We keep hearing the same thing from noodle shops with open kitchens. Good knife-cut noodle cooks are hard to find, and guests like to watch the cutting. I want a noodle-slicing robot that looks like a chef. It shaves noodles off a slab of dough straight into the boiling pot in front of it, in full view of the room. Figure on 300 a year. The owners have no technician, so whatever wears must be replaceable from ordinary suppliers.

The dough is a 5 kg slab, about 320 x 180 mm and 70 mm high, which the cook can pat into shape. Noodles are about 6 mm wide and 3 mm thick, and we need at least 120 a minute. Pushing a hand blade through stiff dough takes up to 20 N. The machine gets 220 V single phase, 50 Hz, and may draw 300 W. With everything that swings, it has to stay within 950 x 950 mm of counter (mains lead aside) and under 1,250 mm tall. Keep it below 110 kg, because it gets carried in. It lives in steam, flour and splashes. Whatever holds the dough must come off without tools for washing, and the clothes must come off too. People lean on things: 250 N on the middle of the dough support's front end, or pressed down on the end of the cutting arm, mustn't bend anything. I want an emergency stop on each side, and no restart by itself after a stop or a power cut.

We're a normal machine builder: sheet, plate and bar work, machining, welding and paint. We have regular suppliers for castings, forgings, mouldings, stampings, extrusions, printed parts, textiles, rubber, electronics and catalogue components.

# The design

## One noodle, one stroke

At 120 noodles a minute a stroke may last 0.5 s. A four-pole motor at 1,450 rpm through a 10:1 gearbox gives 145 strokes a minute, or 0.41 s each.

The blade swings on a 393 mm radius, so 20 N of cutting force needs 7.9 N m at the elbow. After each cut the dough moves 6 mm sideways, and after each layer it rises.

The dough lies on a board that falls 30° to the front. A 5 kg loaf then leans on the lower lip with about 25 N (50 N x sin 30°), and each cut adds up to 20 N. The lip stands 7 mm above the board, since a loaf that slips over a lip of 2 mm falls toward boiling water. Whether it holds the loaf without a clamp needs a test. The noodles leave toward the pot. The board is a crescent with edges of 385 mm radius, close to the blade's arc, and the cook pats the loaf to that curve.

## Who moves: the arm or the dough

| Choice | Taken | Rejected, and why |
|---|---|---|
| Swing | Crank and rod; the motor turns one way | Reversing motor at the elbow: a forearm of about 0.06 kg m² at 151 rad/s² needs 9 N m just to turn round, twice a stroke, with the motor out on the arm |
| Sideways step | Board moves | Arm moves: motor, gearbox, strut and forearm are also about 12 kg, but at shoulder height and with a 220 V motor cable in tow |
| Lift drive | Motor beside the screw, toothed belt 1:1 | Motor in line: motor 51, coupling 30, bearing plate 10, stroke 81, lift plate 10 and bumper 15 make 197 mm; the base has 188 inside, so it would have to grow, and the figure with it |
| Slot cover | Two telescoping clear sheets | One sheet would stick out 176 mm past the base at the end of travel; two stick out 80 |

The chest holds the swing motor, and the base holds the lift, the traverse and the switchgear.

## The swing

The motor gives 120 W at 1,450 rpm, or 0.79 N m. Times 10 and 80% efficiency, that is 6.3 N m at the crank. A 31 mm throw and a 51 mm tail on the forearm turn this into about 10 N m at the elbow, or 25 N at the blade. The same links fix the swing at 75°, from 25° up the slope to 50° down it, so the elbow needs no stops.

The gearbox and the elbow post share one 15 mm steel strut, so the rod's force stays inside it. The elbow turns on two 6004 bearings 53 mm apart, which keep the blade from tilting.

The blade is a 0.6 mm scoop, pitched 20° and bevelled 12°. That leaves 8° of clearance, and only the edge touches the floor of the cut.

## Lift and sideways step

**Lift.** The 81 mm vertical stroke moves the board 70 mm square to the blade's plane (81 x cos 30°). The moving parts and the loaf weigh about 210 N. The stepper gives 0.65 N m x 2π / 4 mm x 35% = 357 N. The Tr16x4 screw holds its load without a brake.

**Step.** The blade is clear of the dough for 80° of crank, or 0.09 s. Moving 12 kg by 6 mm in that time takes 2.8 m/s², or 34 N; the screw and rotor, which act like another 20 kg, need about 60 N, and then there is friction. The motor gives 0.3 N m x 2π / 8 mm x 50% = 118 N. The margin is thin.

Two profile rails guide the lift, and two 16 mm rods guide the carriage. Two uprights pass through the slot to the board. They hold it 6 mm lower than a 2 mm lip would need, so that the blade passes 2.7 mm over the lip with the lift at its top stop. Four M8 studs with nuts level the tray by 3 mm each way, so the board can be set parallel to the blade. A tray raised by 3 mm uses up the 2.7 mm over the lip, so the lift must then stop lower. Its stop bolt is screwed up for that, but the upper switch, which must sit lower, can't be adjusted yet, and that has to be worked out. The upper nuts are then fixed with threadlocker, and wing nuts under the bars hold the tray, so it goes back level after washing.

## Someone leans on it

**Board's front end, 250 N.** The lever to the lift's rails is 462 mm, so 116 N m. With the weights it is about 150 N m, and one guide block alone carries 200. The load is 61 mm to one side of the uprights, so one of them takes nearly double. Its arm sees 111 N m over 858 mm³, or 129 MPa, against about 205 for 304.

**Arm's end, 250 N.** The knife bar, 25 x 12 mm, sees 59 N m where its taper ends: 98 MPa. The 20 mm elbow post sees 94 N m: 120 MPa, against about 305 for C45.

## Made without dies

At 300 a year, sawing, laser cutting, folding, machining and welding suit nearly everything. Flat parts get tabs, slots and holes freely. Folds stay simple, and fits are machined after cutting.

| Pieces | Material | Process |
|---|---|---|
| Bed, lift plate, carriage, bridge, strut | S235 plate, 8 to 15 mm | Laser, then drilled, tapped or milled |
| Base and torso frames | S235 angle 30 x 30 x 5, flat bar, plate | Sawn or laser-cut, welded, painted |
| Lift columns | S235 bar 60 x 20 | Sawn, grooved for the rails |
| Covers, control box | 304 sheet, 1.5 mm | Laser, folded or rolled |
| Uprights, bars, tray | 304, 6, 8 and 3 mm | Laser; uprights and bars welded, tray folded |
| Knife bar; blade | 304, 12 mm; 420, 0.6 mm | Laser; formed soft, hardened, ground |
| Crank, shaft, elbow post and hub | C45 | Turned |
| Rod supports, motor bell, nut block | 6061-T6 | Sawn, milled |
| Dough board | Plywood, 12 mm | Routed |
| Slot covers | PET, 1 mm | Laser; the lower sheet's tabs folded |
| Clothes | Polyester-cotton | Cut flat, sewn with lapped seams |

Motors, gearbox, guides, bearings, screw bushes, switches, head, hand and hat are catalogue parts. The feed screws are standard threads, bought with machined ends.

## Wires, steam and stopping

The 220 V leads run along the rear rail and up the rear shoulder post. The 24 V leads take the cross rail and the front post. Three leads ride the lift and hang in loops between a clip on it and a clip on a column.

One stop button is on the control box, at the figure's left; the other is on the side panel at its right, under the arm. Either one drops a contactor that feeds all three drives. So far only the controller's program keeps it out until the start key is pressed.

The control box sits on a gasket. Two drains in the bed let out what gets past the slot covers.

## Assembly and service

1. Columns, rails, carriage and lift drive go on the bed.
2. The welded frame passes down over them; then come the top skin, stand and board.
3. The torso frame is bolted on. The finished arm goes on from outside, and its three bolts are reached through the torso's open left side.
4. Covers, clothes and head close it.

The back panel comes off with three screws. The board lifts out by hand, and the tray follows after four wing nuts. The jacket comes off after the head's single screw, and its side seams are hook tape.

## Check against the brief

| Target | Verdict |
|---|---|
| 120 noodles a minute | Met by calculation: 145 strokes a minute, with one lost at the end of each layer |
| Loaf 320 x 180 x 70, 5 kg | Length and height met, width only on the drawing: the blade reaches 91 mm from the board's middle line at worst, and the loaf needs 90. Welded frames and switches can be 1 mm out, so the sideways travel must grow a little. The last 12 mm or so of dough stays on the board, 5 mm of it because of the lip's height. A loaf that slips over the lip falls toward boiling water; whether 7 mm of lip hold it is to be tested |
| Noodles 6 x 3 mm | Missed in part: a 6 mm step cuts 6 mm only where the forearm points straight across the board, and about 4.5 mm near the lower lip (6 mm x cos 42°). The thickness is met by calculation: the board rises 3.5 mm after each layer (3 mm / cos 30°), where a rise of 3 would cut only 2.6. The lift makes 10 mm/s, so the rise gets 0.35 s instead of 0.32, and the crank slows a little for that stroke. Will the buyer take the uneven width, which comes with the swing? The sideways step has little force to spare and is to be tested |
| 20 N cutting force | Met by calculation: 25 N at the motor's rating |
| 250 N on the board's front end | Met at the middle, by calculation. At the corner nearest the figure the same sum passes yield, so the uprights must become thicker or stand further apart; then that is to be tested |
| 250 N on the arm's end | Bar and post hold by calculation; the post's foot hangs on one M8 screw and is to be tested |
| 950 x 950 mm, 1,250 mm tall | Met without the guard: 765 wide, about 835 deep with the swing, about 1,110 tall. The guard must fit in what is left, unless it has to take in the pot |
| 110 kg | About 100 kg estimated without the guard and the mains housing, which leaves about 10 kg for both; to be weighed |
| 220 V, 300 W | Voltage met. Power to be tested: about 185 W for the swing and up to 115 W for the 24 V supply leave nothing spare |
| Two stops, no self-restart | Two stops: met. No self-restart: missed, as it rests on the controller's program as well as the contactor. A wired start button and a holding contact on the contactor must ensure it without the program; the button's place and the wiring, with the guard's lock in the same circuit, have to be worked out and then tested |
| Wearing parts from ordinary suppliers | Missed in part: bearings, screw bushes, belt, rod ends and guides are catalogue sizes, but the blade and the feed screws' machined ends are made to our drawings. May blades and feed screws come from us as spares? |
| Washing | Met but for a blade cover: the board lifts out without tools, and the tray, whose lip touches the loaf, comes off after four wing nuts. The clothes come off after one screw, but the right cuff has to pass over the sharp blade: a cover for the edge isn't in the model yet and must be added |
| Steam and splashes | Missed: water can pass the slot covers, so the 220 V parts in the base need a splash-proof housing; its heat, and its room between the lift and the back panel, have to be worked out. The whole machine is then to be tested |
| Noodles land in the pot | To be tested with the pot and the guard in place |

The worst weakness is the open blade: nothing guards its sweep, and without a brake it coasts after a stop. It needs a clear guard round it, locked until the drives are off and the blade stands, with no start while it is open, and a safety assessment before sale. No hand may reach the blade through the guard's opening toward the pot. An opening over 40 mm would have to lie 850 mm from the blade (ISO 13857), and the counter leaves 115 mm of spare depth, so whether the noodles pass a smaller one is to be tested. If they don't, the guard must take in the pot: may it then stand out past the 950 mm? The base has no vents, so its temperature in a hot kitchen needs a test as well.

The model below doesn't have the guard, the start circuit and the mains housing yet. To do next:

1. Work out and draw these three, and also the cover for the blade's edge, the stronger uprights, the longer sideways travel and an adjustable upper switch; the model isn't released without them.
2. Put the three questions to the buyer.

design.py (build123d, millimetres) builds the pieces and their assembly, and ends with product, the parts list, where each made piece names the folder of its shop programs. Its other words: bodies: what moves as one, the first standing still; joins: how the copies of a body hold; joints: a tree, each at 0 in the pose drawn; stops: copies that meet at the end of a range; loops: pins that close a linkage; couples: gears, screws, belts and cables; followers: pushed along until they touch; cables: drawn only; order: each copy with the way it comes from, and how far; show: about six seconds of the product at work; pushed: stays until it is moved on; slings: cloth or cord fast to two bodies; carries: the load of its use; yearly: how many are made in a year; spec: the ratings, loads, sizes and flows of such a product; drives: what moves each axis; tools: tool points with their payload; unit: two parts of one bought reducer or screw. Part 1 of 5:

FILE: design.py
"""Noodle-slicing chef robot: a crank swings the forearm's blade over a dough board that steps sideways and rises."""

import functools
import math
from bisect import bisect

from build123d import *


# ---------------------------------------------------------------- stock, holes and fits
SKIN, SKIN_BEND = 1.5, 2  # stainless sheet of all covers, and its inside radius
CLOTH = 1
ANGLE, ANGLE_WALL = 30, 5  # steel angle of both frames
CLEAR = {3: 3.4, 4: 4.5, 5: 5.5, 6: 6.6, 8: 9, 10: 11}
WIDE = {4: 5.2, 5: 6.2}  # clearance holes that meet the threads of a welded frame
PITCH = {3: 0.5, 4: 0.7, 5: 0.8, 6: 1, 8: 1.25, 10: 1.5}
ROD_THREAD = {4: 10, 5: 13, 6: 16, 8: 21}  # depth of the threads in the ends of rods
LEAD_IN = 0.5  # chamfer of seats and shaft ends
EDGE = 0.3  # break of the cut edges that a hand meets, on pieces too large to tumble
SLIP = 0.02  # a spigot in its H7 socket
RUN = 0.05  # play of running fits
PRESS = 0.05  # a bronze bush in its bored seat; its own bore closes by as much
SEAM = 0.5  # between a panel and the skin round it
NEMA_SIDE, NEMA_HOLES, NEMA_PILOT, NEMA_SHAFT, NEMA_REACH, NEMA_EAR = 57, 47.14, 38.1, 8, 21, 5  # NEMA 23 flange
SENSOR_D, SENSOR_L, SENSOR_GAP = 8, 30, 1.5  # M8x1 inductive switches

# ---------------------------------------------------------------- base
BATTEN, BATTEN_L, BATTEN_X = 40, 765, -32
FOOT_X, FOOT_Y, FOOT_SINK, FOOT_BORE = 195, (-186, 203), 11, 22  # tapped holes for feet, which the battens' bolts use
BASE_W, BASE_D, BASE_H = 500, 450, 200
BASE_TOP = BATTEN + BASE_H
BED_T = 10
BED_TOP = BATTEN + BED_T
FRAME_W, FRAME_D, FRAME_TOP = BASE_W - 2 * SKIN, BASE_D - 2 * SKIN, BASE_TOP - SKIN
TOP_RING_D = FRAME_D - 2 * SKIN_BEND  # set back from the skin's bends
RAIL_HOLE = 18  # line of the holes in an angle, from its heel
PANEL_LINE = 9  # panel screws, from the heel of a rail
FRONT_SCREWS = (-233, 0, 233)
SIDE_SCREWS = (-188, 188)
LUGS_X, LUG_L, DRIVER_ROOM = (183, 165), 21, 12  # two lugs in front and two behind hold the frame on the bed; the driver reaches them through the top rails
BACK_LIP, BACK_LAP = 25, 15  # the top turns down over the back panel
SLOT_X0, SLOT_X1, SLOT_Y, SLOT_W = -80, 201, -143, 50
COVER_X1, COVER_Y0, COVER_Y1, COVER_T, COVER_PLAY = 275, -176, -86, 1, 0.3  # two clear sheets, one on the other, shut the slot
LEAF_X0, LEAF_WINDOW, LEAF_TAB, COVER_STRIP_L = -137, (-14, 155), 6, 60  # the lower sheet
DRAINS, DRAIN_D = [(-100, SLOT_Y), (100, SLOT_Y)], 10  # in the bed under the slot, clear of the front batten
GLAND_X, ROCKER_X, INLET_Z, GLAND_HOLE, ROCKER_HOLE = 175, 120, 150, 16.3, (19.2, 12.9)
BREAKER_AT, BREAKER_NECK, BREAKER_BODY = (175, 185), 12, (29, 14, 30)
WIRE_HOLE, GROMMET_H = 30, 10
CLIP_W, CLIP_WALL, CLIP_HOLE = 10, 1, 4.3  # nylon P-clips
CLIP_BORES = {"Switch lead clip": 3.2, "Motor lead clip": 5, "Signal clip": 6.5, "Mains clip": 9.5, "Trunk clip": 12.5}
SIGNAL_CLIPS_X, SENSOR_CLIP_X, MAINS_CLIPS_X, POST_CLIPS_Z = (-110, -15, 80), 160, (90, -10, -110), (130, 250)
SIDE_STOP_AT = (-30, 190)  # the second stop button, under the arm

# ---------------------------------------------------------------- board, on a plane that falls to the front
SLOPE = 30
BOARD_Y, BOARD_Z, BOARD_X = -268, 424, 141  # middle of its top face, but for its sink
BOARD_SINK = 6  # the board lies that much lower, so that the blade clears its lip
BOARD_L, BOARD_W, BOARD_T, BOARD_R = 480, 200, 12, 385
BOARD_BOW = BOARD_R - math.sqrt(BOARD_R**2 - (BOARD_L / 2) ** 2)
TRAY_T, TRAY_W, LIP_W, LIP_H = 3, 170, 68, (19, 11)  # lower and upper lip
NOTCH_W, NOTCH_R, NOTCH_FLOOR = 70, 2, BOARD_L / 2 - TRAY_T - 0.5  # the board drops in between the lips, and lifts out to be loaded and washed
KEY_SLOT = (50, 16)  # in the tray, over the stand's bolts
STAND_BAR, STAND_BARS_Y, STAND_BAR_HOLE = (130, 30, 8), (-130, 85), 10  # two bars across the uprights; a straight driver passes behind them to the stand's bolts
LEVEL_SPAN, LEVEL_GAP, LEVEL_STUD, STUD_FOOT = 100, 13, 35, (9, 1)  # four M8 studs hold the tray over the bars; their nuts raise or lower each by 3
UPRIGHT_T, UPRIGHT_W, UPRIGHT_SPAN, UPRIGHT_KNEE, UPRIGHT_FOOT = 6, 40, 36, 100, 2

# ---------------------------------------------------------------- lift
LIFT_DOWN, LIFT_UP, LIFT_WARNING = 77, 4, 2  # from stop to stop; the switches trip that much earlier
LEAD, SCREW_D, JOURNAL, SHOULDER_D = 4, 16, 10, 14  # Tr16x4, which locks itself
LIFT_THREAD, FEED_THREAD = (30, 43.5), (7, 20.5)  # M10x1 on the screws' ends, from the shoulder
NUT_BODY, NUT_L, NUT_FLANGE, NUT_FLANGE_T, NUT_FLATS, NUT_HOLES = 24, 30, 44, 8, 28, 34
LIFT_X, LIFT_Y = 55, 4
GUIDE_W, GUIDE_H, GUIDE_L, GUIDE_HOLES, GUIDE_Z = 20, 17.5, 160, (20, 80, 140), 61.5  # HGR20T rail
RUNNER_W, RUNNER_L, RUNNER_H, RUNNER_GAP, RUNNER_HOLES, RUNNER_DROP = 44, 77.5, 30, 4.6, (32, 36), 4  # HGH20CA block, good for 200 N m
GROOVE = 1.5  # rails and blocks lie in grooves, which set them upright
RUNNER_GROOVE_W = RUNNER_W + 0.2  # takes the widest block, which is pushed against one wall as it is screwed tight
COLUMN_W, COLUMN_T, COLUMN_L, COLUMN_SCREWS, COLUMN_CLIP_Z = 60, 20, 172, (-20, 20), 171
BRIDGE_Z, BRIDGE_T, BRIDGE_W = BED_TOP + COLUMN_L, 10, 66
BUMPER_D, BUMPER_H, BUMPER_STUD = 20, 15, 10
LIFT_PLATE_T, LIFT_PLATE_Z = 10, BED_TOP + BUMPER_H + LIFT_DOWN
LIFT_PLATE_TOP = LIFT_PLATE_Z + LIFT_PLATE_T
LIFT_PLATE_Y, LOBES, LOBE = (-178, -33), ((-104, -68), (31, 166)), 24  # the lobes reach that far behind the screw
TOP_STOP_X, LIFT_SENSOR_X = 92, 122
SMALL_BEARING = (JOURNAL, 26, 8)  # 6000
BEARING_HOLE, CAP_T, CAP_D, CAP_CIRCLE = 22, 3, 48, 37
BUSH_D, BUSH_L, BUSH_FLANGE, BUSH_FLANGE_T = 12, 9, 18, 1  # a catalogue size
BELT_PITCH, BELT_TEETH, BELT_W, BELT_T, BELT_CENTRES = 3, 30, 9, 1.6, 75  # HTD 240-3M-9 on two like pulleys
PULLEY_D = BELT_TEETH * BELT_PITCH / math.pi - 0.76
PULLEY_L, PULLEY_HUB, PULLEY_HUB_D, PULLEY_SPACER = 19, 7, 20, 4
LIFT_MOTOR_X, LIFT_MOTOR_L = LIFT_X - BELT_CENTRES, 51
DRIVE_Z, DRIVE_T, DRIVE_X, DRIVE_L, DRIVE_POST_D = 174, 10, 22, 172, 10  # the plate that hangs under the bridge
DRIVE_TOP, DRIVE_POSTS, GUARD_SCREWS = DRIVE_Z + DRIVE_T, (158, 48), (-55, 55)
TENSION_SLOT, TENSION_PILOT = (8.5, CLEAR[4]), 42  # the motor slides 2 each way to tension the belt
PULLEY_Z = DRIVE_Z + SMALL_BEARING[2] + PULLEY_SPACER  # the motor pulley's flange, and the open end of the screw's pulley
HUB_OF_PULLEY = (PULLEY_Z - PULLEY_HUB / 2, PULLEY_Z + PULLEY_L - PULLEY_HUB / 2)  # heights of the set screws
BRACKET_T, BRACKET_W, BRACKET_FOOT, SENSOR_REACH = 3, 30, 32, 14  # from a bracket to what its switch sees
LIFT_SENSOR_Y = LIFT_Y + LOBE + SENSOR_REACH
BRACKET_DEPTH, BRACKET_HEEL, BRACKET_CLIP_Z = 62, 38, 31  # the traverse switches' brackets turn up again at the rear, for a clip

# ---------------------------------------------------------------- traverse
TRAVEL_LEFT, TRAVEL_RIGHT, FEED_WARNING, FEED_LEAD = 170, 55, 5, 8  # from stop to stop; the switches trip that much earlier; Tr16x8, two starts
CARRIAGE_X, CARRIAGE_T = 118, 8
ROD_D, ROD_SPAN, FEED_Y, FEED_RISE, SOCKET = 16, 122, -127, 30, 4
FEED_Z = LIFT_PLATE_TOP + FEED_RISE
SC_W, SC_L, SC_H, SC_AXIS, SC_HOLES = 50, 44, 38.5, 19, (34, 36)  # SC16UU
SC_STEP = 46
CARRIAGE_L, CARRIAGE_W, CARRIAGE_LIP, CARRIAGE_Z = SC_STEP + SC_L, ROD_SPAN + SC_W, 3, FEED_Z + SC_AXIS
BUFFER_T, BUFFER_GRIP = 8, 0.97  # rubber rings, 3% under their rod
SUPPORT_T, SUPPORT_H, SUPPORT_FRONT, SUPPORT_SCREWS = 12, 60, 78, (-40, 80)
SUPPORT_BACK = LIFT_Y - FEED_Y + RUNNER_W / 2 + 5
SUPPORT_X0 = CARRIAGE_X - TRAVEL_LEFT - CARRIAGE_L / 2 - BUFFER_T
SUPPORT_X1 = CARRIAGE_X + TRAVEL_RIGHT + CARRIAGE_L / 2 + BUFFER_T
TAB_X, TAB_W, TAB_REACH = -28, 22, 4  # on the carriage's rear edge; it slides past the switches
NUT_BLOCK_L, NUT_BLOCK_W, NUT_BLOCK_H, NUT_BLOCK_X, NUT_BLOCK_SCREWS = 22, 46, 36, 86, (-17, 17)
BELL_L, BELL_FLOOR, BELL_KEY_HOLE, BELL_CLIP, FEED_MOTOR_L = 60, 6, 8, (10, 36), 56  # the clip's screw: up, along
BELL_PILOT = 3  # the bearing stands that far out of its support, and centres the bell
COUPLING_D, COUPLING_L, COUPLING_HUB, COUPLING_SLIT, COUPLING_SCREW = 25, 30, 8, 0.6, (8, 3.5)  # the screws' seats: across, up
COUPLING_AT = BELL_L - NEMA_REACH + COUPLING_HUB - COUPLING_L  # each shaft fills its hub and no more, so the slits are free to flex
FEED_BEARING_Z = SUPPORT_T + BELL_PILOT - SMALL_BEARING[2]
FEED_TIP = SUPPORT_T + COUPLING_AT + COUPLING_HUB - FEED_BEARING_Z  # the screw's drive end, from its shoulder
STAND_BLOCK_H, STAND_BOLTS, STAND_DOWELS, STAND_DOWEL = 16, (-11, 11), (-11, 11), 5
STAND_X, STAND_Z = CARRIAGE_X, CARRIAGE_Z + CARRIAGE_T

# ---------------------------------------------------------------- torso, measured from the middle of its foot
TORSO_X, TORSO_Y = -86, 135
TORSO_W, TORSO_D, TORSO_H, SHOULDER_R = 290, 178, 542, 65
CORE_W, CORE_D = TORSO_W - 2 * SKIN, TORSO_D - 2 * SKIN
FOOT_T, DECK_Z, DECK_T = 8, 476, 8
TORSO_BOLTS = [(x, y) for x in (-95, 95) for y in (-CORE_D / 2 + RAIL_HOLE - 1, CORE_D / 2 - RAIL_HOLE + 1)]
SKIN_SCREWS = (60, 280)
SHOULDER_T, SHOULDER_Z, DECK_NOTCH, POST_KEY_HOLE = 10, 310, (15, 70), 15
VENT, VENT_STEP, VENT_COUNT, VENT_X, VENT_Z = (70, 6), 10, 8, (-76, 0, 76), (70, 425)  # air rises past the motor
HEAD_Z = TORSO_H + 6  # the head's heights count from here
NECK_POST, NECK_TOP, NECK_SCREW = 25, HEAD_Z + 69, 46
TORSO_WIRES = [(-70, -27), (-70, 27)]  # 24 V in front, 220 V behind
STUB_W, STUB_D, STUB_Z0, STUB_Z1 = 30, 100, 240, 519  # the steel stub in the left sleeve

# ---------------------------------------------------------------- right arm: x, y up the slope and z above the board but for its sink, from the elbow
ELBOW_X, ELBOW_UP = -306, -10  # inside the oversleeve
SWING = 12  # the forearm's angle up the slope
ARM_X0, ARM_X1, ARM_MOUTH, ARM_END, ARM_Z0, ARM_Z1 = -41, 70, 60, 477, -52.5, 76.5
ARM_R, ARM_HEEL_R = 59, 30
CHEEK_MOUTH = 85  # more than 25 stays free beside the bar
HOOD, HOOD_T, HOOD_DROP = [(-26, 58), (2, -46), (70, -46), (70, 58)], 2, 34  # the flat of the hood over the tail pin; three flanges hang from it
HOOD_LAP, HOOD_SCREWS, HOOD_PILLAR, CLINCH_HOLE = 24, [(-14, 72), (58, 72)], 40, 5.4
ARM_BACK = ARM_END + ARM_R
ARM_ROOT = TORSO_X - TORSO_W / 2 - ELBOW_X  # the torso's side
STRUT_Z, STRUT_T, STRUT_X1, STRUT_NOSE, STRUT_KNEE = ARM_Z0 + SKIN, 15, 66, 26, 90
STRUT_TOP = STRUT_Z + STRUT_T
LUG_Y0, LUG_Y1, LUG_SCREWS, LUG_DOWELS, LUG_DOWEL, LUG_DOWEL_IN = 363, 436, (371, 399, 427), (385, 413), 6, 12
HOUSING_SCREWS, CHEEK_SCREWS = [(20, 125), (20, 315)], (110, 305)
CRANK_X, CRANK_Y, THROW, LINK_L = 14, 455, 31, 454
TAIL, TAIL_BEND = 51, 15  # the rod's pin, on the bar's root: the forearm swings from 25 degrees up the slope to 50 down it, 44 past the lower lip at the lowest lift
GEAR_RATIO, GEAR_CENTRES, GEAR_W, GEAR_FLANGE, GEAR_CIRCLE, GEAR_SHAFT = 10, 30, 58, 55, 65, 14  # NMRV030
GEAR_SPIGOT, GEAR_HUB_D = 2.5, 25  # NMRV030: a spigot on both faces, and a hollow hub that is flush with them
GEAR_HUB_L = GEAR_W + 2 * GEAR_SPIGOT
SHAFT_COLLAR, SHAFT_COLLAR_T, SHAFT_SHORT, SHAFT_ROOM = 22, 2.5, 0.3, 24  # both ends stop short, so that their washers clamp hub and crank
MOTOR_RPM, MOTOR_D, MOTOR_L, MOTOR_SHAFT = 1450, 90, 165, 11  # 90 mm frame with flying leads
MOTOR_FACE, MOTOR_CIRCLE, MOTOR_PILOT, MOTOR_FLANGE_T, INPUT_T = 66, 104, 83, 10, 7  # 90 mm square flanges of motor and gearbox
MOTOR_Y, MOTOR_Z = CRANK_Y + GEAR_CENTRES, STRUT_TOP + GEAR_W / 2
MOTOR_EARTH = (-120, 47, 45)  # the earth boss under the motor: angle, radius, distance from the flange
CRANK_D, CRANK_T, CRANK_Z, CRANK_SINK = 90, 15, STRUT_TOP + GEAR_W + GEAR_SPIGOT + SHAFT_COLLAR_T, 4.5
KEY, KEY_SEAT, KEY_L = 5, 3, 75  # one key runs through hub, collar and crank
KEY_RISE, CRANK_RECESS = 2.3, 20
CRANK_FLAG, FLAG_DEPTH, FLAG_ANGLE = 11, 10, 216  # passes the switch as the blade leaves the dough at the top
EYE_W, EYE_REACH, EYE_THREAD, PIN_SPACER = 14, 43, 20, 7  # SI10 rod ends; however the rod rolls, 4 stays free over the crank and the switch's bracket
LINK_Z = CRANK_Z + CRANK_T + PIN_SPACER + EYE_W / 2
LINK_D, LINK_THREAD, LINK_IN = 10, 28, 15
BIG_BEARING = (20, 42, 12)  # 6004
HUB_SEAT, HUB_FREE_SEAT, HUB_FLOAT = BIG_BEARING[1] - 0.01, BIG_BEARING[1] + 0.02, 0.3  # M7 below; H7 above, where the ring floats
POST_D = BIG_BEARING[0] - 0.01  # g6: the inner rings stand still, and slide on
HUB_D, HUB_L, HUB_BORE, HUB_FLANGE, HUB_FLANGE_T, HUB_CIRCLE = 50, 65, 36, 74, 8, 62
POST_COLLAR, POST_COLLAR_T, POST_SPIGOT, POST_SOCKET = 27, 5.5, 18, 8
HUB_Z = STRUT_TOP + POST_COLLAR_T
BAR_Z, BAR_T, BAR_W, BAR_L = 22, 12, 25, 381
BAR_ROOT = 140  # up to here the bar tapers from its eye
BLADE_SCREWS, HAND_SCREWS, HAND_CLEAR = (350, 370), (217, 247), 3.9
BLADE_T, BLADE_W, BLADE_FLAT, BLADE_BEND, BLADE_RISE, BLADE_SIDE, BLADE_TIP_R = 0.6, 22, 5, 4, 10, 70, 5
BLADE_DROP, BLADE_PITCH, BLADE_EDGE = 14, 20, 12  # the scoop rises behind its edge: it lifts the noodle, and 8 degrees stay free under the bevel
BLADE_TANG, BLADE_KNEE, BLADE_KNEE_R, CLAMP_T = 42, 3, 2, 4
WRIST_X, WRIST_Z, WRIST_R, CUFF_R, CUFF_L, CUFF_T = 175, 44, 26, 25.45, 25, 2
CRANK_SENSOR_Y = CRANK_Y - CRANK_D / 2 - SENSOR_REACH

# ---------------------------------------------------------------- costume and figure
EASE = 3  # the jacket stands off the skin, and hangs without creases
JACKET_W, JACKET_D, NECK_HOLE = TORSO_W + 2 * (EASE + CLOTH), TORSO_D + 2 * (EASE + CLOTH), 40
JACKET_TOP, JACKET_R = TORSO_H + 2 * CLOTH, 62
ALLOWANCE, NOTCH, NOTCH_STEP = 10, 2, 16  # seams are lapped: the flat panel's allowance turns under the band, and is notched round curves
BUTTON_D, BUTTON_X, BUTTON_Z, BUTTON_STEP = 20, 46, 106, 128
PIPING_W, PIPING_T, PIPING_X, HEM_W = 6, 1.5, -63, 15
POCKET_X, POCKET_W, POCKET_TOP, POCKET_H, POCKET_POINT, POCKET_BAND = 98, 78, 400, 88, 15, 18
COLLAR_FOOT, COLLAR_TOP, COLLAR_H, COLLAR_FRONT, COLLAR_GORES, COLLAR_BEND = 63, 51, 43, 19, 8, 36  # the cone is laid in eight bends
COLLAR_GAP = 2  # between its ends, at the throat
COLLAR_TAB = 16  # its notched allowance
SLEEVE_END, SLEEVE_SAG, SLEEVE_EASE = 135, 2, 2
NECK_R, NECK_SEAT, HEAD_WALL, HEAD_STEP = 49, 15.5, 4, 2.5
# Head: height, half width, front, back, widest line, fullness of the face.
HEAD_ROWS = [(55, 7, -73, -59, -66, 2), (58, 19, -80, -42, -60, 2), (64, 31, -83, -22, -50, 2), (74, 45, -85, 8, -36, 2), (88, 57, -85, 44, -24, 2),
             (106, 68, -86, 70, -16, 2.1), (130, 75, -86, 88, -10, 2.3), (160, 77, -87, 95, -4, 2.5), (185, 77, -89, 97, 2, 2.3),
             (210, 71, -82, 92, 5, 2.2), (235, 56, -61, 73, 6, 2), (250, 36, -37, 49, 6, 2), (257.5, 12, -8, 20, 6, 2)]
# Face: across, height, half width, half height and rise of each feature, on both sides.
FEATURES = [(0, 152, 7, 18, 5), (0, 134, 8, 13, 11), (0, 121, 9, 7.5, 14), (12, 117, 6, 5, 7),  # nose
            (31, 160, 21, 12, -9), (34, 158, 17, 9, 6), (33, 178, 23, 6, 2.5),  # eyes and brows
            (45, 128, 18, 17, 3.5), (0, 97, 25, 16, 4), (0, 107, 3, 5, -1.2),  # cheeks
            (6, 98.5, 12, 3.2, 2.6), (0, 94, 22, 2, -3.2), (0, 89, 14, 4, 3), (0, 80, 16, 5, -1.2), (0, 68, 16, 10, 3)]  # lips and chin
EYE = (34, -75.5, 158, 18, 38, 15, 13, 40)  # across, front, height, turn, width, opening, iris, radius of the ball
EAR = (130, 0, 16, 8, 7)  # height, place, half height, half length, rise
HAT_TILT, HAT_Y, HAT_Z, HAT_BAND, HAT_WALL, HAT_PLEATS = 27, -5, 157, 50, 2.5, 14
HAT_A, HAT_B, HAT_FULL = 77.5, 95, 2.2  # inside the band
# Hat's crown: height, half width, half length, depth of the pleats.
HAT_ROWS = [(50, 80, 97, 0), (56, 85, 100, 3), (70, 97, 106, 7), (88, 110, 112, 9), (106, 113, 113, 8), (124, 105, 106, 6), (138, 86, 88, 4), (147, 55, 56, 2), (151, 14, 14, 0)]
# Palm: along the bar, front and rear edge, underside and back.
PALM_ROWS = [(WRIST_X + CUFF_L, -27, 27, 17, 71), (210, -27, 29, 19, 70.5), (226, -26, 41, 24, 68), (242, -23, 51, 29, 66), (262, -14, 59, 33, 66), (278, -2, 60, 40, 65), (288, 10, 52, 47, 60)]
# Fingers and thumb: along the bar, across, height and radius at each knuckle.
FINGERS = [[(257, 6, 54, 10), (282, 6, 56, 10.5), (306, 5, 55, 10), (326, 1, 48, 8.5), (342, -3, 41, 7)],
           [(257, 24, 55, 10), (285, 25, 57, 10.5), (311, 26, 56, 10), (332, 21, 49, 8.5), (348, 15, 42, 7)],
           [(254, 40, 54, 10), (284, 44, 55, 10.5), (314, 46, 53, 10), (334, 41, 46, 8.5), (350, 34, 40, 7)],
           [(247, 44, 44, 9), (274, 56, 44, 9), (298, 60, 42, 8.5), (316, 60, 38, 7.5), (328, 57, 34, 6)],
           [(217, -10, 44, 14), (247, -12, 45, 13), (277, -12, 43, 10.5), (304, -10, 41.5, 9), (325, -9, 39.5, 6.5)]]
# Oversleeve: inner point, outer point, underside, top, fullness, depth of the gathers, depth of the inner pleats.
OVERSLEEVE_ROWS = [(74.3, 175, -46.3, 175, -63.3, 83.3, 15, 0, 0), (78, 155, -50, 153, -66, 87, 9, 2, 10), (81, 115, -56, 110, -69, 90, 7, 3, 14), (82, 77, -57, 57, -69, 93, 7, 3, 14),
                   (85, 60, -50, -5, -72, 96, 6, 4, 12), (89, 52, -23, -65, -74, 97, 4.2, 6, 10), (96, 48, 34, -97, -66, 95, 3.2, 7, 10), (107, 47, 94, -93, -48, 86, 2.7, 7, 12),
                   (126, 51, 142, -73, -25, 76, 2.3, 6, 14), (146, 59, 156, -25, 2, 73, 2.2, 5, 11)]
OVERSLEEVE_WALL, OVERSLEEVE_PLEATS = 1.5, 12  # the pleats inside the elbow open as the forearm swings down
# Left sleeve: reach from the jacket and height along its outer seam, the radius at each corner, and its depth.
LEFT_SLEEVE_LINE, LEFT_SLEEVE_RADII, LEFT_SLEEVE_D = [(42, 215), (28, 325), (44, 485), (30, 524), (CLOTH, 524)], [300, 80, 14], 110
LEFT_ARMHOLE_Z = 230

# ---------------------------------------------------------------- electrics
BOX_X, BOX_Y, BOX_W, BOX_D, BOX_H = 160, 142, 140, 150, 56
BOX_POSTS = [(x, y) for x in (-60, 48) for y in (-56, 42)]
BOX_POST_D = 10
GASKET_T, GASKET_SET, GASKET_W, GASKET_OUT = 2, 1.6, 7, 3  # the posts let the box's rim press it to GASKET_SET
PCB_W, PCB_D, PCB_T, PCB_AT, PCB_HOLES, PCB_LIFT = 92, 76, 1.6, (-6, -24), (82, 66), 14
PCB_R, PCB_HOLE = 2, 3.2
BOX_WIRE = (-22, 31)
# The middle of each plug on the controller board.
PLUGS = {"supply": (-30, 31), "stop": (-20, 31), "coil": (-10, 31), "run": (0, 31), "lift driver": (13, 31), "traverse driver": (29, 31),
         **{f"sensor {k + 1}": (13 * k - 26, 22) for k in range(5)}, "keypad": (-20, -32), "display": (22, -32)}
STOP_AT, KEYPAD_AT, DISPLAY_AT = (18, 46), (-6, -50), (-6, -12)
KEYPAD, DISPLAY, STOP_HOLE, RIBBON_SLOT = (84, 24), (46, 26), 22.3, (16, 4)
DIGITS, DISPLAY_STUDS, DISPLAY_EAR, WINDOW = (42, 20), 54, 3, (72, 36, 1)  # the window is glued over the cut-out and the studs' heads
WEEP, WEEPS_X = (8, 4), (-40, 40)  # notches in the box's rear rim drain it 10 under the board
SUPPLY_AT, SUPPLY, SUPPLY_HOLES = (-138, 125), (129, 97, 30), 139
DRIVER_X, DRIVER_Y, DRIVER, DRIVER_HOLES = (-38, 12), 120, (34, 118, 76), 112
SPEED_AT, SPEED, SPEED_HOLES = (70, 130), (68, 128, 78), 118
RAIL_AT, RAIL_L, RAIL_HOLES = (165, 120), 100, 86
BED_EARTH, TORSO_EARTH, TOP_EARTH, BACK_EARTH, SIDE_EARTH = (200, 178), (-120, 0), (208, 165), (80, 150), (150, 150)

CEN, MIN, MAX = Align.CENTER, Align.MIN, Align.MAX
ON, UNDER = (CEN, CEN, MIN), (CEN, CEN, MAX)
BOTH = (-1, 1)


def sin(degrees):
    return math.sin(math.radians(degrees))


def cos(degrees):
    return math.cos(math.radians(degrees))


def ring(circle, count, first=45):
    return [(circle / 2 * cos(first + 360 * k / count), circle / 2 * sin(first + 360 * k / count)) for k in range(count)]


def grid(across, along):
    return [(i * across / 2, j * along / 2) for i in BOTH for j in BOTH]


def about(centre, points):
    return [(centre[0] + x, centre[1] + y) for x, y in points]


def facing(point, way, x_dir=None):
    """A place at point whose z runs that way."""
    return Plane(origin=point, z_dir=way, x_dir=x_dir).location


# ---------------------------------------------------------------- frames and the crank's pose
SLOPE_AT = Pos(0, BOARD_Y, BOARD_Z) * Rot(SLOPE, 0, 0)
STAND_SLOPE_AT = Pos(0, 0, -BOARD_SINK) * SLOPE_AT
BOARD_AT = STAND_SLOPE_AT * Pos(BOARD_X, 0, 0)
TORSO_AT = Pos(TORSO_X, TORSO_Y, BASE_TOP)
ARM_AT = SLOPE_AT * Pos(ELBOW_X, ELBOW_UP, 0)
FOREARM_AT = ARM_AT * Rot(0, 0, SWING)
HEAD_AT = TORSO_AT * Pos(0, 0, HEAD_Z)
HAT_AT = HEAD_AT * Pos(0, HAT_Y, HAT_Z) * Rot(-HAT_TILT, 0, 0)
BOX_AT = Pos(BOX_X, BOX_Y, BASE_TOP)
TAIL_AT = FOREARM_AT * Rot(0, 0, TAIL_BEND) * Pos(TAIL, 0, 0)


def spot(frame, x=0, y=0, z=0):
    return tuple((frame * Pos(x, y, z)).position)


def in_torso(y, z):
    """Where a point of the arm lies on the torso's side."""
    return spot(TORSO_AT.inverse() * ARM_AT, 0, y, z)[1:]


def corner(a, b, opposite):
    return math.degrees(math.acos((a * a + b * b - opposite * opposite) / (2 * a * b)))


TAIL_PIN = Vector(TAIL * cos(SWING + TAIL_BEND), TAIL * sin(SWING + TAIL_BEND))
TO_TAIL = TAIL_PIN - Vector(CRANK_X, CRANK_Y)
CRANK_ANGLE = math.degrees(math.atan2(TO_TAIL.Y, TO_TAIL.X)) + corner(THROW, TO_TAIL.length, LINK_L)
CRANK_PIN = Vector(CRANK_X + THROW * cos(CRANK_ANGLE), CRANK_Y + THROW * sin(CRANK_ANGLE))
CRANK_AT = ARM_AT * Pos(CRANK_X, CRANK_Y, 0) * Rot(0, 0, CRANK_ANGLE)
LINK_AT = ARM_AT * facing((TAIL_PIN.X, TAIL_PIN.Y, LINK_Z), (0, 0, 1), CRANK_PIN - TAIL_PIN)
MOTOR_ON_TORSO = in_torso(MOTOR_Y, MOTOR_Z)
LUG_ON_TORSO, DOWELS_ON_TORSO = ([in_torso(y, STRUT_Z + STRUT_T / 2) for y in row] for row in (LUG_SCREWS, LUG_DOWELS))
ARM_WIRE_Y = 423
ARM_WIRE_Z = STRUT_TOP + 25
ARM_WIRE = in_torso(ARM_WIRE_Y, ARM_WIRE_Z)


# ---------------------------------------------------------------- features that many pieces share
def holes(points, d, plane=Plane.XY, depth=60):
    """Through holes, square to the plane and reaching that far to each side of it."""
    with Locations(*[plane.location * Pos(*p) for p in points]):
        Cylinder(d / 2, 2 * depth, mode=Mode.SUBTRACT)


def turned(profile):
    """A solid about z from its half section, given as (radius, z)."""
    with BuildPart() as part:
        with BuildSketch(Plane.XZ):
            Polygon(*profile, align=None)
        revolve(axis=Axis.Z)
    return part.part


def sink(tool, points, plane):
    """Cuts with a tool that points down from z = 0."""
    with Locations(*[plane.location * Pos(*p) for p in points]):
        add(tool, mode=Mode.SUBTRACT)


def tapped(points, m, depth, plane):
    """Blind threads: the core is drilled three pitches deeper and ends in the drill's point."""
    core, floor = (m - PITCH[m]) / 2, depth + 3 * PITCH[m]
    sink(turned([(0, 0), (m / 2, 0), (m / 2, -depth), (core, -depth), (core, -floor), (0, -floor - core * cos(59) / sin(59))]), points, plane)


def seats(points, d, depth, plane):
    """Flat-bottomed seats with a lead-in."""
    sink(turned([(0, 0), (d / 2 + LEAD_IN, 0), (d / 2, -LEAD_IN), (d / 2, -depth), (0, -depth)]), points, plane)


def countersinks(points, d, plane):
    sink(turned([(0, 0), (d / 2, 0), (0, -d / 2)]), points, plane)


def dowel_holes(points, d, depth, plane):
    """Reamed, with a lead-in; a blind one ends in the drill's point."""
    sink(turned([(0, 0), (d / 2 + LEAD_IN, 0), (d / 2, -LEAD_IN), (d / 2, -depth), (0, -depth - d / 2 * cos(59) / sin(59))]), points, plane)


def underside(z=0):
    """Looks down; its x is the piece's x and its y the piece's -y."""
    return Plane(origin=(0, 0, z), x_dir=(1, 0, 0), z_dir=(0, 0, -1))


def flipped(points):
    return [(x, -y) for x, y in points]


def rounded_path(points, radii):
    """Lines through the points, with a tangent arc at each inner one."""
    edges, here = [], Vector(points[0])
    for before, at, after, radius in zip(points, points[1:], points[2:], radii):
        come, go = (Vector(at) - Vector(before)).normalized(), (Vector(after) - Vector(at)).normalized()
        back = radius * math.tan(math.acos(come.dot(go)) / 2)
        start, end = Vector(at) - come * back, Vector(at) + go * back
        edges += [Edge.make_line(here, start), Edge.make_tangent_arc(start, come, end)]
        here = end
    return edges + [Edge.make_line(here, points[-1])]


def folded(points, t, radii, plane):
    """The section of bent sheet: one face runs through the points, the metal lies to its left, and radii are inside ones."""
    points = [Vector(p) for p in points]
    lefts = [Vector(a.Y - b.Y, b.X - a.X).normalized() for a, b in zip(points, points[1:])]
    other = [points[0] + lefts[0] * t, *(p + (a + b) * (t / (1 + a.dot(b))) for p, a, b in zip(points[1:], lefts, lefts[1:])), points[-1] + lefts[-1] * t]
    turns_left = [a.cross(b).Z > 0 for a, b in zip(lefts, lefts[1:])]
    near = rounded_path(points, [r + t * left for r, left in zip(radii, turns_left)])
    far = rounded_path(other, [r + t * (not left) for r, left in zip(radii, turns_left)])
    return plane * Face(Wire([*near, Edge.make_line(points[-1], other[-1]), *far, Edge.make_line(other[0], points[0])]))


def panel(points, radii, plane):
    """The flat face inside a rounded path, closed by a straight line."""
    return plane * Face(Wire([*rounded_path(points, radii), Edge.make_line(points[-1], points[0])]))


def flange(start, end, t, radius, drop):
    """Bends up from the edge of a flat that lies on z = 0, to the left of the way from start to end; drop is its height over the flat's underside."""
    start, way = Vector(start), Vector(end) - Vector(start)
    across = Plane(origin=start, x_dir=(way.Y, -way.X, 0), z_dir=-way)
    with BuildPart() as part:
        extrude(folded([(-t, 0), (radius + t, 0), (radius + t, drop)], t, [radius], across), way.length, dir=way.normalized())
    return part.part


def brushed(blank, t):
    """Sheet or plate with its cut edges broken on both sides; round holes stay square under what they carry."""
    with BuildPart() as part:
        add(blank)
        broad, narrow = set(), set()
        for face in part.faces():
            (broad if face.area > 0.51 * t * sum(edge.length for edge in face.edges()) else narrow).update(face.edges())
        chamfer([edge for edge in part.edges() if edge in broad and edge in narrow and not edge.is_closed], EDGE)
    return part.part


def arch(depth, height, foot=0):
    """The outline over the shoulders, from the back to the front."""
    return [(depth / 2, foot), (depth / 2, height), (-depth / 2, height), (-depth / 2, foot)]


def smooth(rows, at):
    """The row at that value of the first column, on curves that never overshoot the rows."""
    steps = [b[0] - a[0] for a, b in zip(rows, rows[1:])]
    rates = [[(v - u) / h for u, v in zip(a, b)] for a, b, h in zip(rows, rows[1:], steps)]
    slopes = [rates[0], *([2 * p * q / (p + q) if p * q > 0 else 0 for p, q in zip(a, b)] for a, b in zip(rates, rates[1:])), rates[-1]]
    k = min(max(bisect([r[0] for r in rows], at) - 1, 0), len(steps) - 1)
    t, h = (at - rows[k][0]) / steps[k], steps[k]
    return [(1 + 2 * t) * (1 - t) ** 2 * a + t * (1 - t) ** 2 * h * p + t * t * (3 - 2 * t) * b + t * t * (t - 1) * h * q
            for a, b, p, q in zip(rows[k], rows[k + 1], slopes[k], slopes[k + 1])]


def spread(first, last, count):
    return [first + (last - first) * k / (count - 1) for k in range(count)]


def oval(angle, a, b, n=2):
    """The point at that angle on an oval: n is 2 for an ellipse, and more for a squarer one."""
    reach = (abs(cos(angle)) ** n + abs(sin(angle)) ** n) ** (-1 / n)
    return a * reach * cos(angle), b * reach * sin(angle)


def hoop(points):
    return Face(Wire([Edge.make_spline([Vector(p) for p in points], periodic=True, parameters=list(range(len(points) + 1)))]))


# ---------------------------------------------------------------- base: battens, bed, frame and skin
FOOT_HOLES = [(side * FOOT_X, y) for side in BOTH for y in FOOT_Y]
BED_HOLES = [(side * x, row * (FRAME_D / 2 - RAIL_HOLE)) for row, x in zip(BOTH, LUGS_X) for side in BOTH]
GUIDES_X = [x - RUNNER_H + GROOVE for x in (SUPPORT_X0 - SUPPORT_T, SUPPORT_X1)]  # the backs of the rails
COLUMNS_X = [x + GROOVE - COLUMN_T / 2 for x in GUIDES_X]
COLUMN_HOLES = [(x, LIFT_Y + y) for x in COLUMNS_X for y in COLUMN_SCREWS]
BUMPERS = [(sum(LOBES[0]) / 2, LIFT_Y), (LOBES[1][1] - BUMPER_D, LIFT_Y)]
UNIT_SCREWS = [*[(SUPPLY_AT[0] + side * SUPPLY_HOLES / 2, SUPPLY_AT[1]) for side in BOTH], *[(x, DRIVER_Y + side * DRIVER_HOLES / 2) for x in DRIVER_X for side in BOTH],
               *[(SPEED_AT[0], SPEED_AT[1] + side * SPEED_HOLES / 2) for side in BOTH], *[(RAIL_AT[0], RAIL_AT[1] + side * RAIL_HOLES / 2) for side in BOTH]]
BRACKET_HOLES = [(side * BRACKET_W / 4, BRACKET_FOOT - 10) for side in BOTH]
BED_THREADS = {4: UNIT_SCREWS, 5: [*BED_HOLES, *about((LIFT_SENSOR_X, LIFT_SENSOR_Y), BRACKET_HOLES), BED_EARTH], 6: BUMPERS, 8: FOOT_HOLES}
TORSO_HOLES = about((TORSO_X, TORSO_Y), TORSO_BOLTS)
GROMMETS = [*about((TORSO_X, TORSO_Y), TORSO_WIRES), (BOX_X + BOX_WIRE[0], BOX_Y + BOX_WIRE[1])]
STANDOFFS = about((BOX_X + PCB_AT[0], BOX_Y + PCB_AT[1]), grid(*PCB_HOLES))
CROSS_Y = TORSO_Y - CORE_D / 2
PANEL_Z = (BED_TOP + PANEL_LINE, FRAME_TOP - RAIL_HOLE)


def make_batten():
    with BuildPart() as part:
        Box(BATTEN_L, BATTEN, BATTEN, align=ON)
        bolts = [(side * FOOT_X - BATTEN_X, 0) for side in BOTH]
        holes(bolts, CLEAR[8])
        holes(bolts, FOOT_BORE, depth=FOOT_SINK)
    return part.part


def bed_blank():
    """The floor of the base, which carries the feeds and the switchgear"""
    with BuildPart() as part:
        with BuildSketch():
            RectangleRounded(FRAME_W, FRAME_D, 4)
        extrude(amount=BED_T)
        holes(COLUMN_HOLES, CLEAR[8])
        seats([(LIFT_X, LIFT_Y)], BUSH_D, BED_T, Plane.XY.offset(BED_T))
        holes(DRAINS, DRAIN_D)
        for m, points in BED_THREADS.items():
            holes(points, m)
    return part.part


def make_bed():
    """Threads and drains are countersunk underneath, where hands lift the machine"""
    with BuildPart() as part:
        add(brushed(bed_blank(), BED_T))
        for d, points in (*BED_THREADS.items(), (DRAIN_D, DRAINS)):
            countersinks(flipped(points), d + 2 * EDGE, underside())
    return part.part


def angle_bar(length, mitred=False, upright=(), flat=(), flat_line=RAIL_HOLE, clips=()):
    """Angle along x with its heel on the axis, M5 threads in its upright and its flat leg, and M4 threads for cable clips in the upright one."""
    with BuildPart() as part:
        with BuildSketch(Plane.YZ):
            Polygon((0, 0), (ANGLE, 0), (ANGLE, ANGLE_WALL), (ANGLE_WALL, ANGLE_WALL), (ANGLE_WALL, ANGLE), (0, ANGLE), align=None)
        extrude(amount=length / 2, both=True)
        for side in BOTH if mitred else ():
            split(bisect_by=Plane(origin=(side * length / 2, 0, 0), z_dir=(-side, -1, 0)))
        if upright:
            holes([(x, RAIL_HOLE) for x in upright], 5, Plane.XZ)
        if flat:
            holes([(x, flat_line) for x in flat], 5)
        if clips:
            holes([(x, RAIL_HOLE) for x in clips], 4, Plane.XZ)
    return part.part


def flat_rail(length, screws):
    """Flat bar on edge along x, with its outer face on y = 0; the frame passes straight down over the feeds."""
    with BuildPart() as part:
        Box(length, ANGLE_WALL, ANGLE, align=(CEN, MIN, MIN))
        holes([(x, PANEL_LINE) for x in screws], 5, Plane.XZ)
    return part.part


def make_bottom_rail():
    return flat_rail(FRAME_W, FRONT_SCREWS)


def make_bottom_side_rail():
    return flat_rail(FRAME_D - 2 * ANGLE_WALL, SIDE_SCREWS)


def make_frame_lug():
    """Butts on a bottom rail, whose outer face is y = 0"""
    with BuildPart() as part:
        with Locations((0, ANGLE_WALL)):
            Box(ANGLE, LUG_L, ANGLE_WALL, align=(CEN, MIN, MIN))
        holes([(0, RAIL_HOLE)], WIDE[5])
    return part.part


def long_top_rail(lug_x, **threads):
    with BuildPart() as part:
        add(angle_bar(FRAME_W, True, **threads))
        holes([(side * lug_x, RAIL_HOLE - SKIN_BEND) for side in BOTH], DRIVER_ROOM)
    return part.part


def make_top_front_rail():
    return long_top_rail(LUGS_X[0])


def make_top_rear_rail():
    return long_top_rail(LUGS_X[1], flat=[x for x, y in TORSO_HOLES if y > TORSO_Y], flat_line=TOP_RING_D / 2 - TORSO_HOLES[1][1], clips=MAINS_CLIPS_X)


def make_top_side_rail():
    return angle_bar(TOP_RING_D, True, upright=SIDE_SCREWS)


def make_cross_rail():
    return angle_bar(FRAME_W - 2 * ANGLE, flat=[-x for x, y in TORSO_HOLES if y < TORSO_Y], flat_line=TORSO_HOLES[0][1] - CROSS_Y,
                     clips=[-x for x in (*SIGNAL_CLIPS_X, SENSOR_CLIP_X)])


def make_corner_post():
    return angle_bar(FRAME_TOP - BED_TOP - 2 * ANGLE)


def base_skin_blank():
    """Front and top in one fold, with a lip that laps over the back panel."""
    with BuildPart() as part:
        back = BASE_D / 2 + SKIN
        extrude(folded([(back, BASE_H - BACK_LIP), (back, BASE_H), (-BASE_D / 2, BASE_H), (-BASE_D / 2, 0)], SKIN, [SKIN_BEND] * 2, Plane.YZ), BASE_W / 2, both=True)
        top = Plane.XY.offset(BASE_H)
        with BuildSketch(top):
            with Locations(((SLOT_X0 + SLOT_X1) / 2, SLOT_Y)):
                RectangleRounded(SLOT_X1 - SLOT_X0, SLOT_W, 2)
        extrude(amount=-SKIN, mode=Mode.SUBTRACT)
        holes([(x, PANEL_Z[0] - BATTEN) for x in FRONT_SCREWS], WIDE[5], Plane.XZ.offset(BASE_D / 2))
        holes(TORSO_HOLES, WIDE[5], top)
        holes(GROMMETS, WIRE_HOLE, top)
        holes([TOP_EARTH], CLEAR[5], top)
        holes(about((BOX_X, BOX_Y), BOX_POSTS), CLEAR[4], top)
        holes(STANDOFFS, 4.2, top)
    return part.part


def make_base_skin():
    return brushed(base_skin_blank(), SKIN)


def back_panel_blank():
    """Drops out from under the top's lip for service; y is the height above the floor"""
    with BuildPart() as part:
        with Locations((0, BATTEN)):
            Box(BASE_W, BASE_H - BACK_LIP + BACK_LAP, SKIN, align=(CEN, MIN, MIN))
        holes([(x, PANEL_Z[0]) for x in FRONT_SCREWS], WIDE[5])
        holes([BACK_EARTH], CLEAR[5])
        holes([(GLAND_X, INLET_Z)], GLAND_HOLE)
        holes([BREAKER_AT], BREAKER_NECK + 0.3)
        with Locations((ROCKER_X, INLET_Z)):
            Box(*ROCKER_HOLE, SKIN, align=ON, mode=Mode.SUBTRACT)
    return part.part


def make_back_panel():
    return brushed(back_panel_blank(), SKIN)


def cover_sheet(x0, window):
    """Clear sheet from x0 to the common end, with a window of the uprights' width."""
    with BuildSketch() as sketch:
        with Locations((x0, COVER_Y0)):
            RectangleRounded(COVER_X1 - x0, COVER_Y1 - COVER_Y0, 2, align=MIN)
        with Locations((window[0], SLOT_Y)):
            Rectangle(window[1] - window[0], UPRIGHT_W + 2 * COVER_PLAY, align=(MIN, CEN), mode=Mode.SUBTRACT)
    return sketch.sketch


def make_slot_cover():
    """The upper sheet: the uprights carry it along at any lift, and it always laps the leaf's window by 14 or more."""
    with BuildPart() as part:
        extrude(cover_sheet(SLOT_X0, [STAND_X + side * (UPRIGHT_SPAN / 2 + UPRIGHT_T + COVER_PLAY) for side in BOTH]), COVER_T, dir=(0, 0, 1))
    return part.part


def make_slot_leaf():
    """The lower sheet: it lies still until an upright meets one of its tabs, and always laps both ends of the slot by 10 or more."""
    with BuildPart() as part:
        extrude(cover_sheet(LEAF_X0, LEAF_WINDOW), COVER_T, dir=(0, 0, 1))
        with Locations(underside(COVER_T).location):  # the tabs hang into the slot, whose ends stop them
            for x, side in zip(LEAF_WINDOW, BOTH):
                add(flange(*[(x, end * side * (UPRIGHT_W / 2 - 2) - SLOT_Y) for end in (1, -1)], COVER_T, COVER_T, COVER_T + LEAF_TAB))
    return part.part


def make_cover_strip():
    """Shuts the cover between the uprights"""
    with BuildPart() as part:
        with BuildSketch():
            RectangleRounded(UPRIGHT_SPAN - 2 * COVER_PLAY, COVER_STRIP_L, 2)
        extrude(amount=COVER_T)
    return part.part


def side_panel_blank():
    with BuildPart() as part:
        extrude(panel(arch(FRAME_D - 2 * SEAM, FRAME_TOP - BATTEN - SEAM), [SKIN_BEND] * 2, Plane.XY), SKIN, dir=(0, 0, 1))
        holes([(y, z - BATTEN) for y in SIDE_SCREWS for z in PANEL_Z], WIDE[5])
        holes([(SIDE_EARTH[0], SIDE_EARTH[1] - BATTEN)], CLEAR[5])
    return part.part


def make_side_panel():
    return brushed(side_panel_blank(), SKIN)


def stop_panel_blank():
    """The side panel under the arm."""
    with BuildPart() as part:
        add(side_panel_blank())
        holes([(SIDE_STOP_AT[0], SIDE_STOP_AT[1] - BATTEN)], STOP_HOLE)  # IEC 60947 22 mm button
    return part.part


def make_stop_panel():
    return brushed(stop_panel_blank(), SKIN)


# ---------------------------------------------------------------- lift
NEMA = grid(NEMA_HOLES, NEMA_HOLES)
NUT_SCREWS = [(side * NUT_HOLES / 2, 0) for side in BOTH]
SUPPORTS_X = (SUPPORT_X0 - SUPPORT_T / 2, SUPPORT_X1 + SUPPORT_T / 2)
SUPPORT_HOLES = [(x, FEED_Y + y) for x in SUPPORTS_X for y in SUPPORT_SCREWS]
CAP_HOLES = ring(CAP_CIRCLE, 3, 0)
HANGERS = about((DRIVE_X, 0), grid(*DRIVE_POSTS))
LIFT_SENSORS_Z = (LIFT_PLATE_Z - LIFT_DOWN + LIFT_WARNING, LIFT_PLATE_TOP + LIFT_UP - LIFT_WARNING)

FEED_SENSORS_X = (CARRIAGE_X + TAB_X - TAB_W / 2 - TRAVEL_LEFT + FEED_WARNING, CARRIAGE_X + TAB_X + TAB_W / 2 + TRAVEL_RIGHT - FEED_WARNING)
FEED_SENSOR_Y, FEED_SENSOR_Z = FEED_Y + CARRIAGE_W / 2 + TAB_REACH + SENSOR_REACH, CARRIAGE_Z + CARRIAGE_T / 2
FEED_BRACKET_HOLES = [p for x in FEED_SENSORS_X for p in about((x, FEED_SENSOR_Y), BRACKET_HOLES)]


def guide_rod(d, length, m):
    with BuildPart() as part:
        Cylinder(d / 2, length, align=ON)
        chamfer(part.edges().filter_by(GeomType.CIRCLE), LEAD_IN)
        for end in (Plane.XY.offset(length), underside()):
            tapped([(0, 0)], m, ROD_THREAD[m], end)
    return part.part


def tube(outside, bore, length, edge=0):
    with BuildPart() as part:
        Cylinder(outside / 2, length, align=ON)
        if edge:
            chamfer(part.edges().filter_by(GeomType.CIRCLE), edge)
        Hole(bore / 2)
    return part.part


def make_column():
    """Stands on the bed; the rail lies in the groove of its +x face."""
    with BuildPart() as part:
        Box(COLUMN_T, COLUMN_W, COLUMN_L, align=ON)
        with Locations((COLUMN_T / 2, 0)):
            Box(GROOVE, GUIDE_W + RUN, COLUMN_L, align=(MAX, CEN, MIN), mode=Mode.SUBTRACT)
        holes([(0, GUIDE_Z - BED_TOP + z) for z in GUIDE_HOLES], CLEAR[6], Plane.YZ)
        for end in (Plane.XY.offset(COLUMN_L), underside()):
            tapped([(0, y) for y in COLUMN_SCREWS], 8, ROD_THREAD[8], end)
        for side in BOTH:  # for the clips of the leads that hang from the lift
            tapped([(0, 0)], 4, 6, Plane(origin=(0, side * COLUMN_W / 2, COLUMN_CLIP_Z - BED_TOP), z_dir=(0, side, 0)))
    return part.part


def make_screw_bush():
    """Steadies the free end of a feed screw; its flange lies on z = 0."""
    with BuildPart() as part:
        Cylinder((BUSH_D + PRESS) / 2, BUSH_L, align=UNDER)
        chamfer(part.edges().sort_by(Axis.Z)[0], LEAD_IN)
        Cylinder(BUSH_FLANGE / 2, BUSH_FLANGE_T, align=ON)
        seats([(0, 0)], JOURNAL + PRESS, BUSH_L + BUSH_FLANGE_T, Plane.XY.offset(BUSH_FLANGE_T))
    return part.part


def make_lift_plate():
    """A beam under both rod supports, with lobes for the nut, the stops and the switches."""
    with BuildPart() as part:
        front, back = LIFT_PLATE_Y
        with BuildSketch() as outline:
            with Locations((SUPPORT_X0 - SUPPORT_T, front)):
                Rectangle(SUPPORT_X1 - SUPPORT_X0 + 2 * SUPPORT_T, back - front, align=MIN)
            for x0, x1 in LOBES:
                with Locations((x0, back)):
                    Rectangle(x1 - x0, LIFT_Y + LOBE - back, align=MIN)
            fillet(outline.vertices(), 4)
        extrude(amount=LIFT_PLATE_T)
        holes([(LIFT_X, LIFT_Y)], NUT_BODY + 0.3)
        holes(about((LIFT_X, LIFT_Y), [(y, x) for x, y in NUT_SCREWS]), CLEAR[5])
        holes(SUPPORT_HOLES, CLEAR[6])
        holes(FEED_BRACKET_HOLES, 5)
        holes([(TOP_STOP_X, LIFT_Y)], 8)
    return part.part


def make_bridge():
    """Ties the columns; the drive plate hangs under it."""
    with BuildPart() as part:
        with BuildSketch():
            with Locations((sum(COLUMNS_X) / 2, 0)):
                RectangleRounded(COLUMNS_X[1] - COLUMNS_X[0] + COLUMN_T + 6, BRIDGE_W, 3)
        extrude(amount=BRIDGE_T)
        holes(about((0, -LIFT_Y), COLUMN_HOLES), CLEAR[8])
        holes(HANGERS, CLEAR[5])
    return part.part


def make_drive_plate():
    """Carries the lift motor and the screw's bearing. Both pulleys overhang above it, and the belt slides off the motor's."""
    with BuildPart() as part:
        with BuildSketch():
            with Locations((DRIVE_X, 0)):
                RectangleRounded(DRIVE_L, BRIDGE_W, SKIN_BEND + 1)
        extrude(amount=DRIVE_T)
        holes([(LIFT_X, 0)], BEARING_HOLE)
        seats([(LIFT_X, 0)], *SMALL_BEARING[1:], underside())
        holes(about((LIFT_X, 0), CAP_HOLES), 4)
        holes([(LIFT_MOTOR_X, 0)], TENSION_PILOT)
        with BuildSketch():
            with Locations(*about((LIFT_MOTOR_X, 0), NEMA)):
                SlotOverall(*TENSION_SLOT)
        extrude(amount=DRIVE_T, mode=Mode.SUBTRACT)
        holes(HANGERS, CLEAR[5])
        for side in BOTH:
            tapped([(x, 0) for x in GUARD_SCREWS], 4, 9, Plane(origin=(DRIVE_X, side * BRIDGE_W / 2, DRIVE_T / 2), x_dir=(1, 0, 0), z_dir=(0, side, 0)))
    return part.part


def make_drive_post():
    return guide_rod(DRIVE_POST_D, BRIDGE_Z - DRIVE_TOP, 5)


def make_belt_guard():
    """Closes one side and one end of the room between drive plate and bridge."""
    with BuildPart() as part:
        x, y = DRIVE_L / 2 + SKIN + SEAM, BRIDGE_W / 2 + SKIN
        extrude(folded([(SKIN + SEAM - x, -y), (x, -y), (x, y)], SKIN, [SKIN_BEND], Plane.XY), BRIDGE_Z - DRIVE_Z - SEAM, dir=(0, 0, 1))
        holes([(along, DRIVE_T / 2) for along in GUARD_SCREWS], CLEAR[4], Plane.XZ.offset(y), 2 * SKIN)
    return part.part


def make_bearing_cap():
    with BuildPart() as part:
        Cylinder(CAP_D / 2, CAP_T, align=ON)
        Hole(BEARING_HOLE / 2)
        holes(CAP_HOLES, CLEAR[4])
    return part.part


def make_pulley_spacer():
    return tube(SHOULDER_D, JOURNAL + 0.2, PULLEY_SPACER, 0.3)


def sensor_bracket(heights, over):
    """An upright on y = 0 with holes for switches at those heights, and a foot toward +y."""
    with BuildPart() as part:
        extrude(folded([(0, max(heights) + over), (0, 0), (BRACKET_FOOT, 0)], BRACKET_T, [BRACKET_T], Plane.YZ), BRACKET_W / 2, both=True)
        holes(BRACKET_HOLES, CLEAR[5], depth=BRACKET_T)
        holes([(0, z) for z in heights], SENSOR_D + 0.4, Plane.XZ, BRACKET_T)
    return part.part


def make_lift_sensor_bracket():
    return sensor_bracket([z - BED_TOP for z in LIFT_SENSORS_Z], 12)


def make_traverse_sensor_bracket():
    """A channel: the switch sits in its front leg, and its lead is clipped to the rear one."""
    high = FEED_SENSOR_Z - LIFT_PLATE_TOP
    with BuildPart() as part:
        extrude(folded([(0, high + 8), (0, 0), (BRACKET_DEPTH, 0), (BRACKET_DEPTH, BRACKET_HEEL)], BRACKET_T, [BRACKET_T] * 2, Plane.YZ), BRACKET_W / 2, both=True)
        holes(BRACKET_HOLES, CLEAR[5], depth=BRACKET_T)
        holes([(0, high)], SENSOR_D + 0.4, Plane.XZ, BRACKET_T)
        holes([(0, BRACKET_CLIP_Z)], 4, Plane.XZ.offset(-BRACKET_DEPTH), BRACKET_T)
    return part.part


# ---------------------------------------------------------------- traverse
RODS_Y = [side * ROD_SPAN / 2 for side in BOTH]
BLOCKS = grid(SC_STEP, ROD_SPAN)
BLOCK_HOLES = [p for centre in BLOCKS for p in about(centre, grid(*SC_HOLES))]
NUT_BLOCK_HOLES = [(NUT_BLOCK_X - CARRIAGE_X, y) for y in NUT_BLOCK_SCREWS]
STAND_HOLES, STAND_PINS = [(0, y) for y in STAND_BOLTS], [(x, 0) for x in STAND_DOWELS]
COUPLING_SCREWS_Z = (COUPLING_HUB / 2, COUPLING_L - COUPLING_HUB / 2)


def runner_holes(rear):
    return about((rear * (LIFT_Y - FEED_Y), -RUNNER_DROP), grid(*RUNNER_HOLES))


def make_traverse_rod():
    return guide_rod(ROD_D, SUPPORT_X1 - SUPPORT_X0 + 2 * SOCKET, 6)


def make_rod_buffer():
    return tube(ROD_D + 10, BUFFER_GRIP * ROD_D, BUFFER_T)


def rod_support(rear, groove_z):
    """Lies with its inner face on z = 0 and the screw's axis at the origin; y is up, and rear is the way along x to its guide block."""
    with BuildPart() as part:
        with Locations((rear * (SUPPORT_BACK - SUPPORT_FRONT) / 2, -FEED_RISE)):
            Box(SUPPORT_BACK + SUPPORT_FRONT, SUPPORT_H, SUPPORT_T, align=(CEN, MIN, MIN))
        with Locations((rear * (LIFT_Y - FEED_Y), -FEED_RISE, groove_z)):
            Box(RUNNER_GROOVE_W, SUPPORT_H, 2 * GROOVE, align=(CEN, MIN, CEN), mode=Mode.SUBTRACT)
        holes(runner_holes(rear), CLEAR[5])
        rods = [(y, 0) for y in RODS_Y]
        holes(rods, CLEAR[6])
        countersinks(rods, 13.5, Plane.XY.offset(SUPPORT_T))
        seats(rods, ROD_D + SLIP, SOCKET, underside())
        tapped([(rear * y, SUPPORT_T / 2) for y in SUPPORT_SCREWS], 6, 14, Plane.XZ.offset(FEED_RISE))
    return part.part


def make_motor_support():
    with BuildPart() as part:
        add(rod_support(-1, SUPPORT_T))
        holes([(0, 0)], BEARING_HOLE)
        seats([(0, 0)], SMALL_BEARING[1], SMALL_BEARING[2] - BELL_PILOT, Plane.XY.offset(SUPPORT_T))
        holes(NEMA, 4)
    return part.part
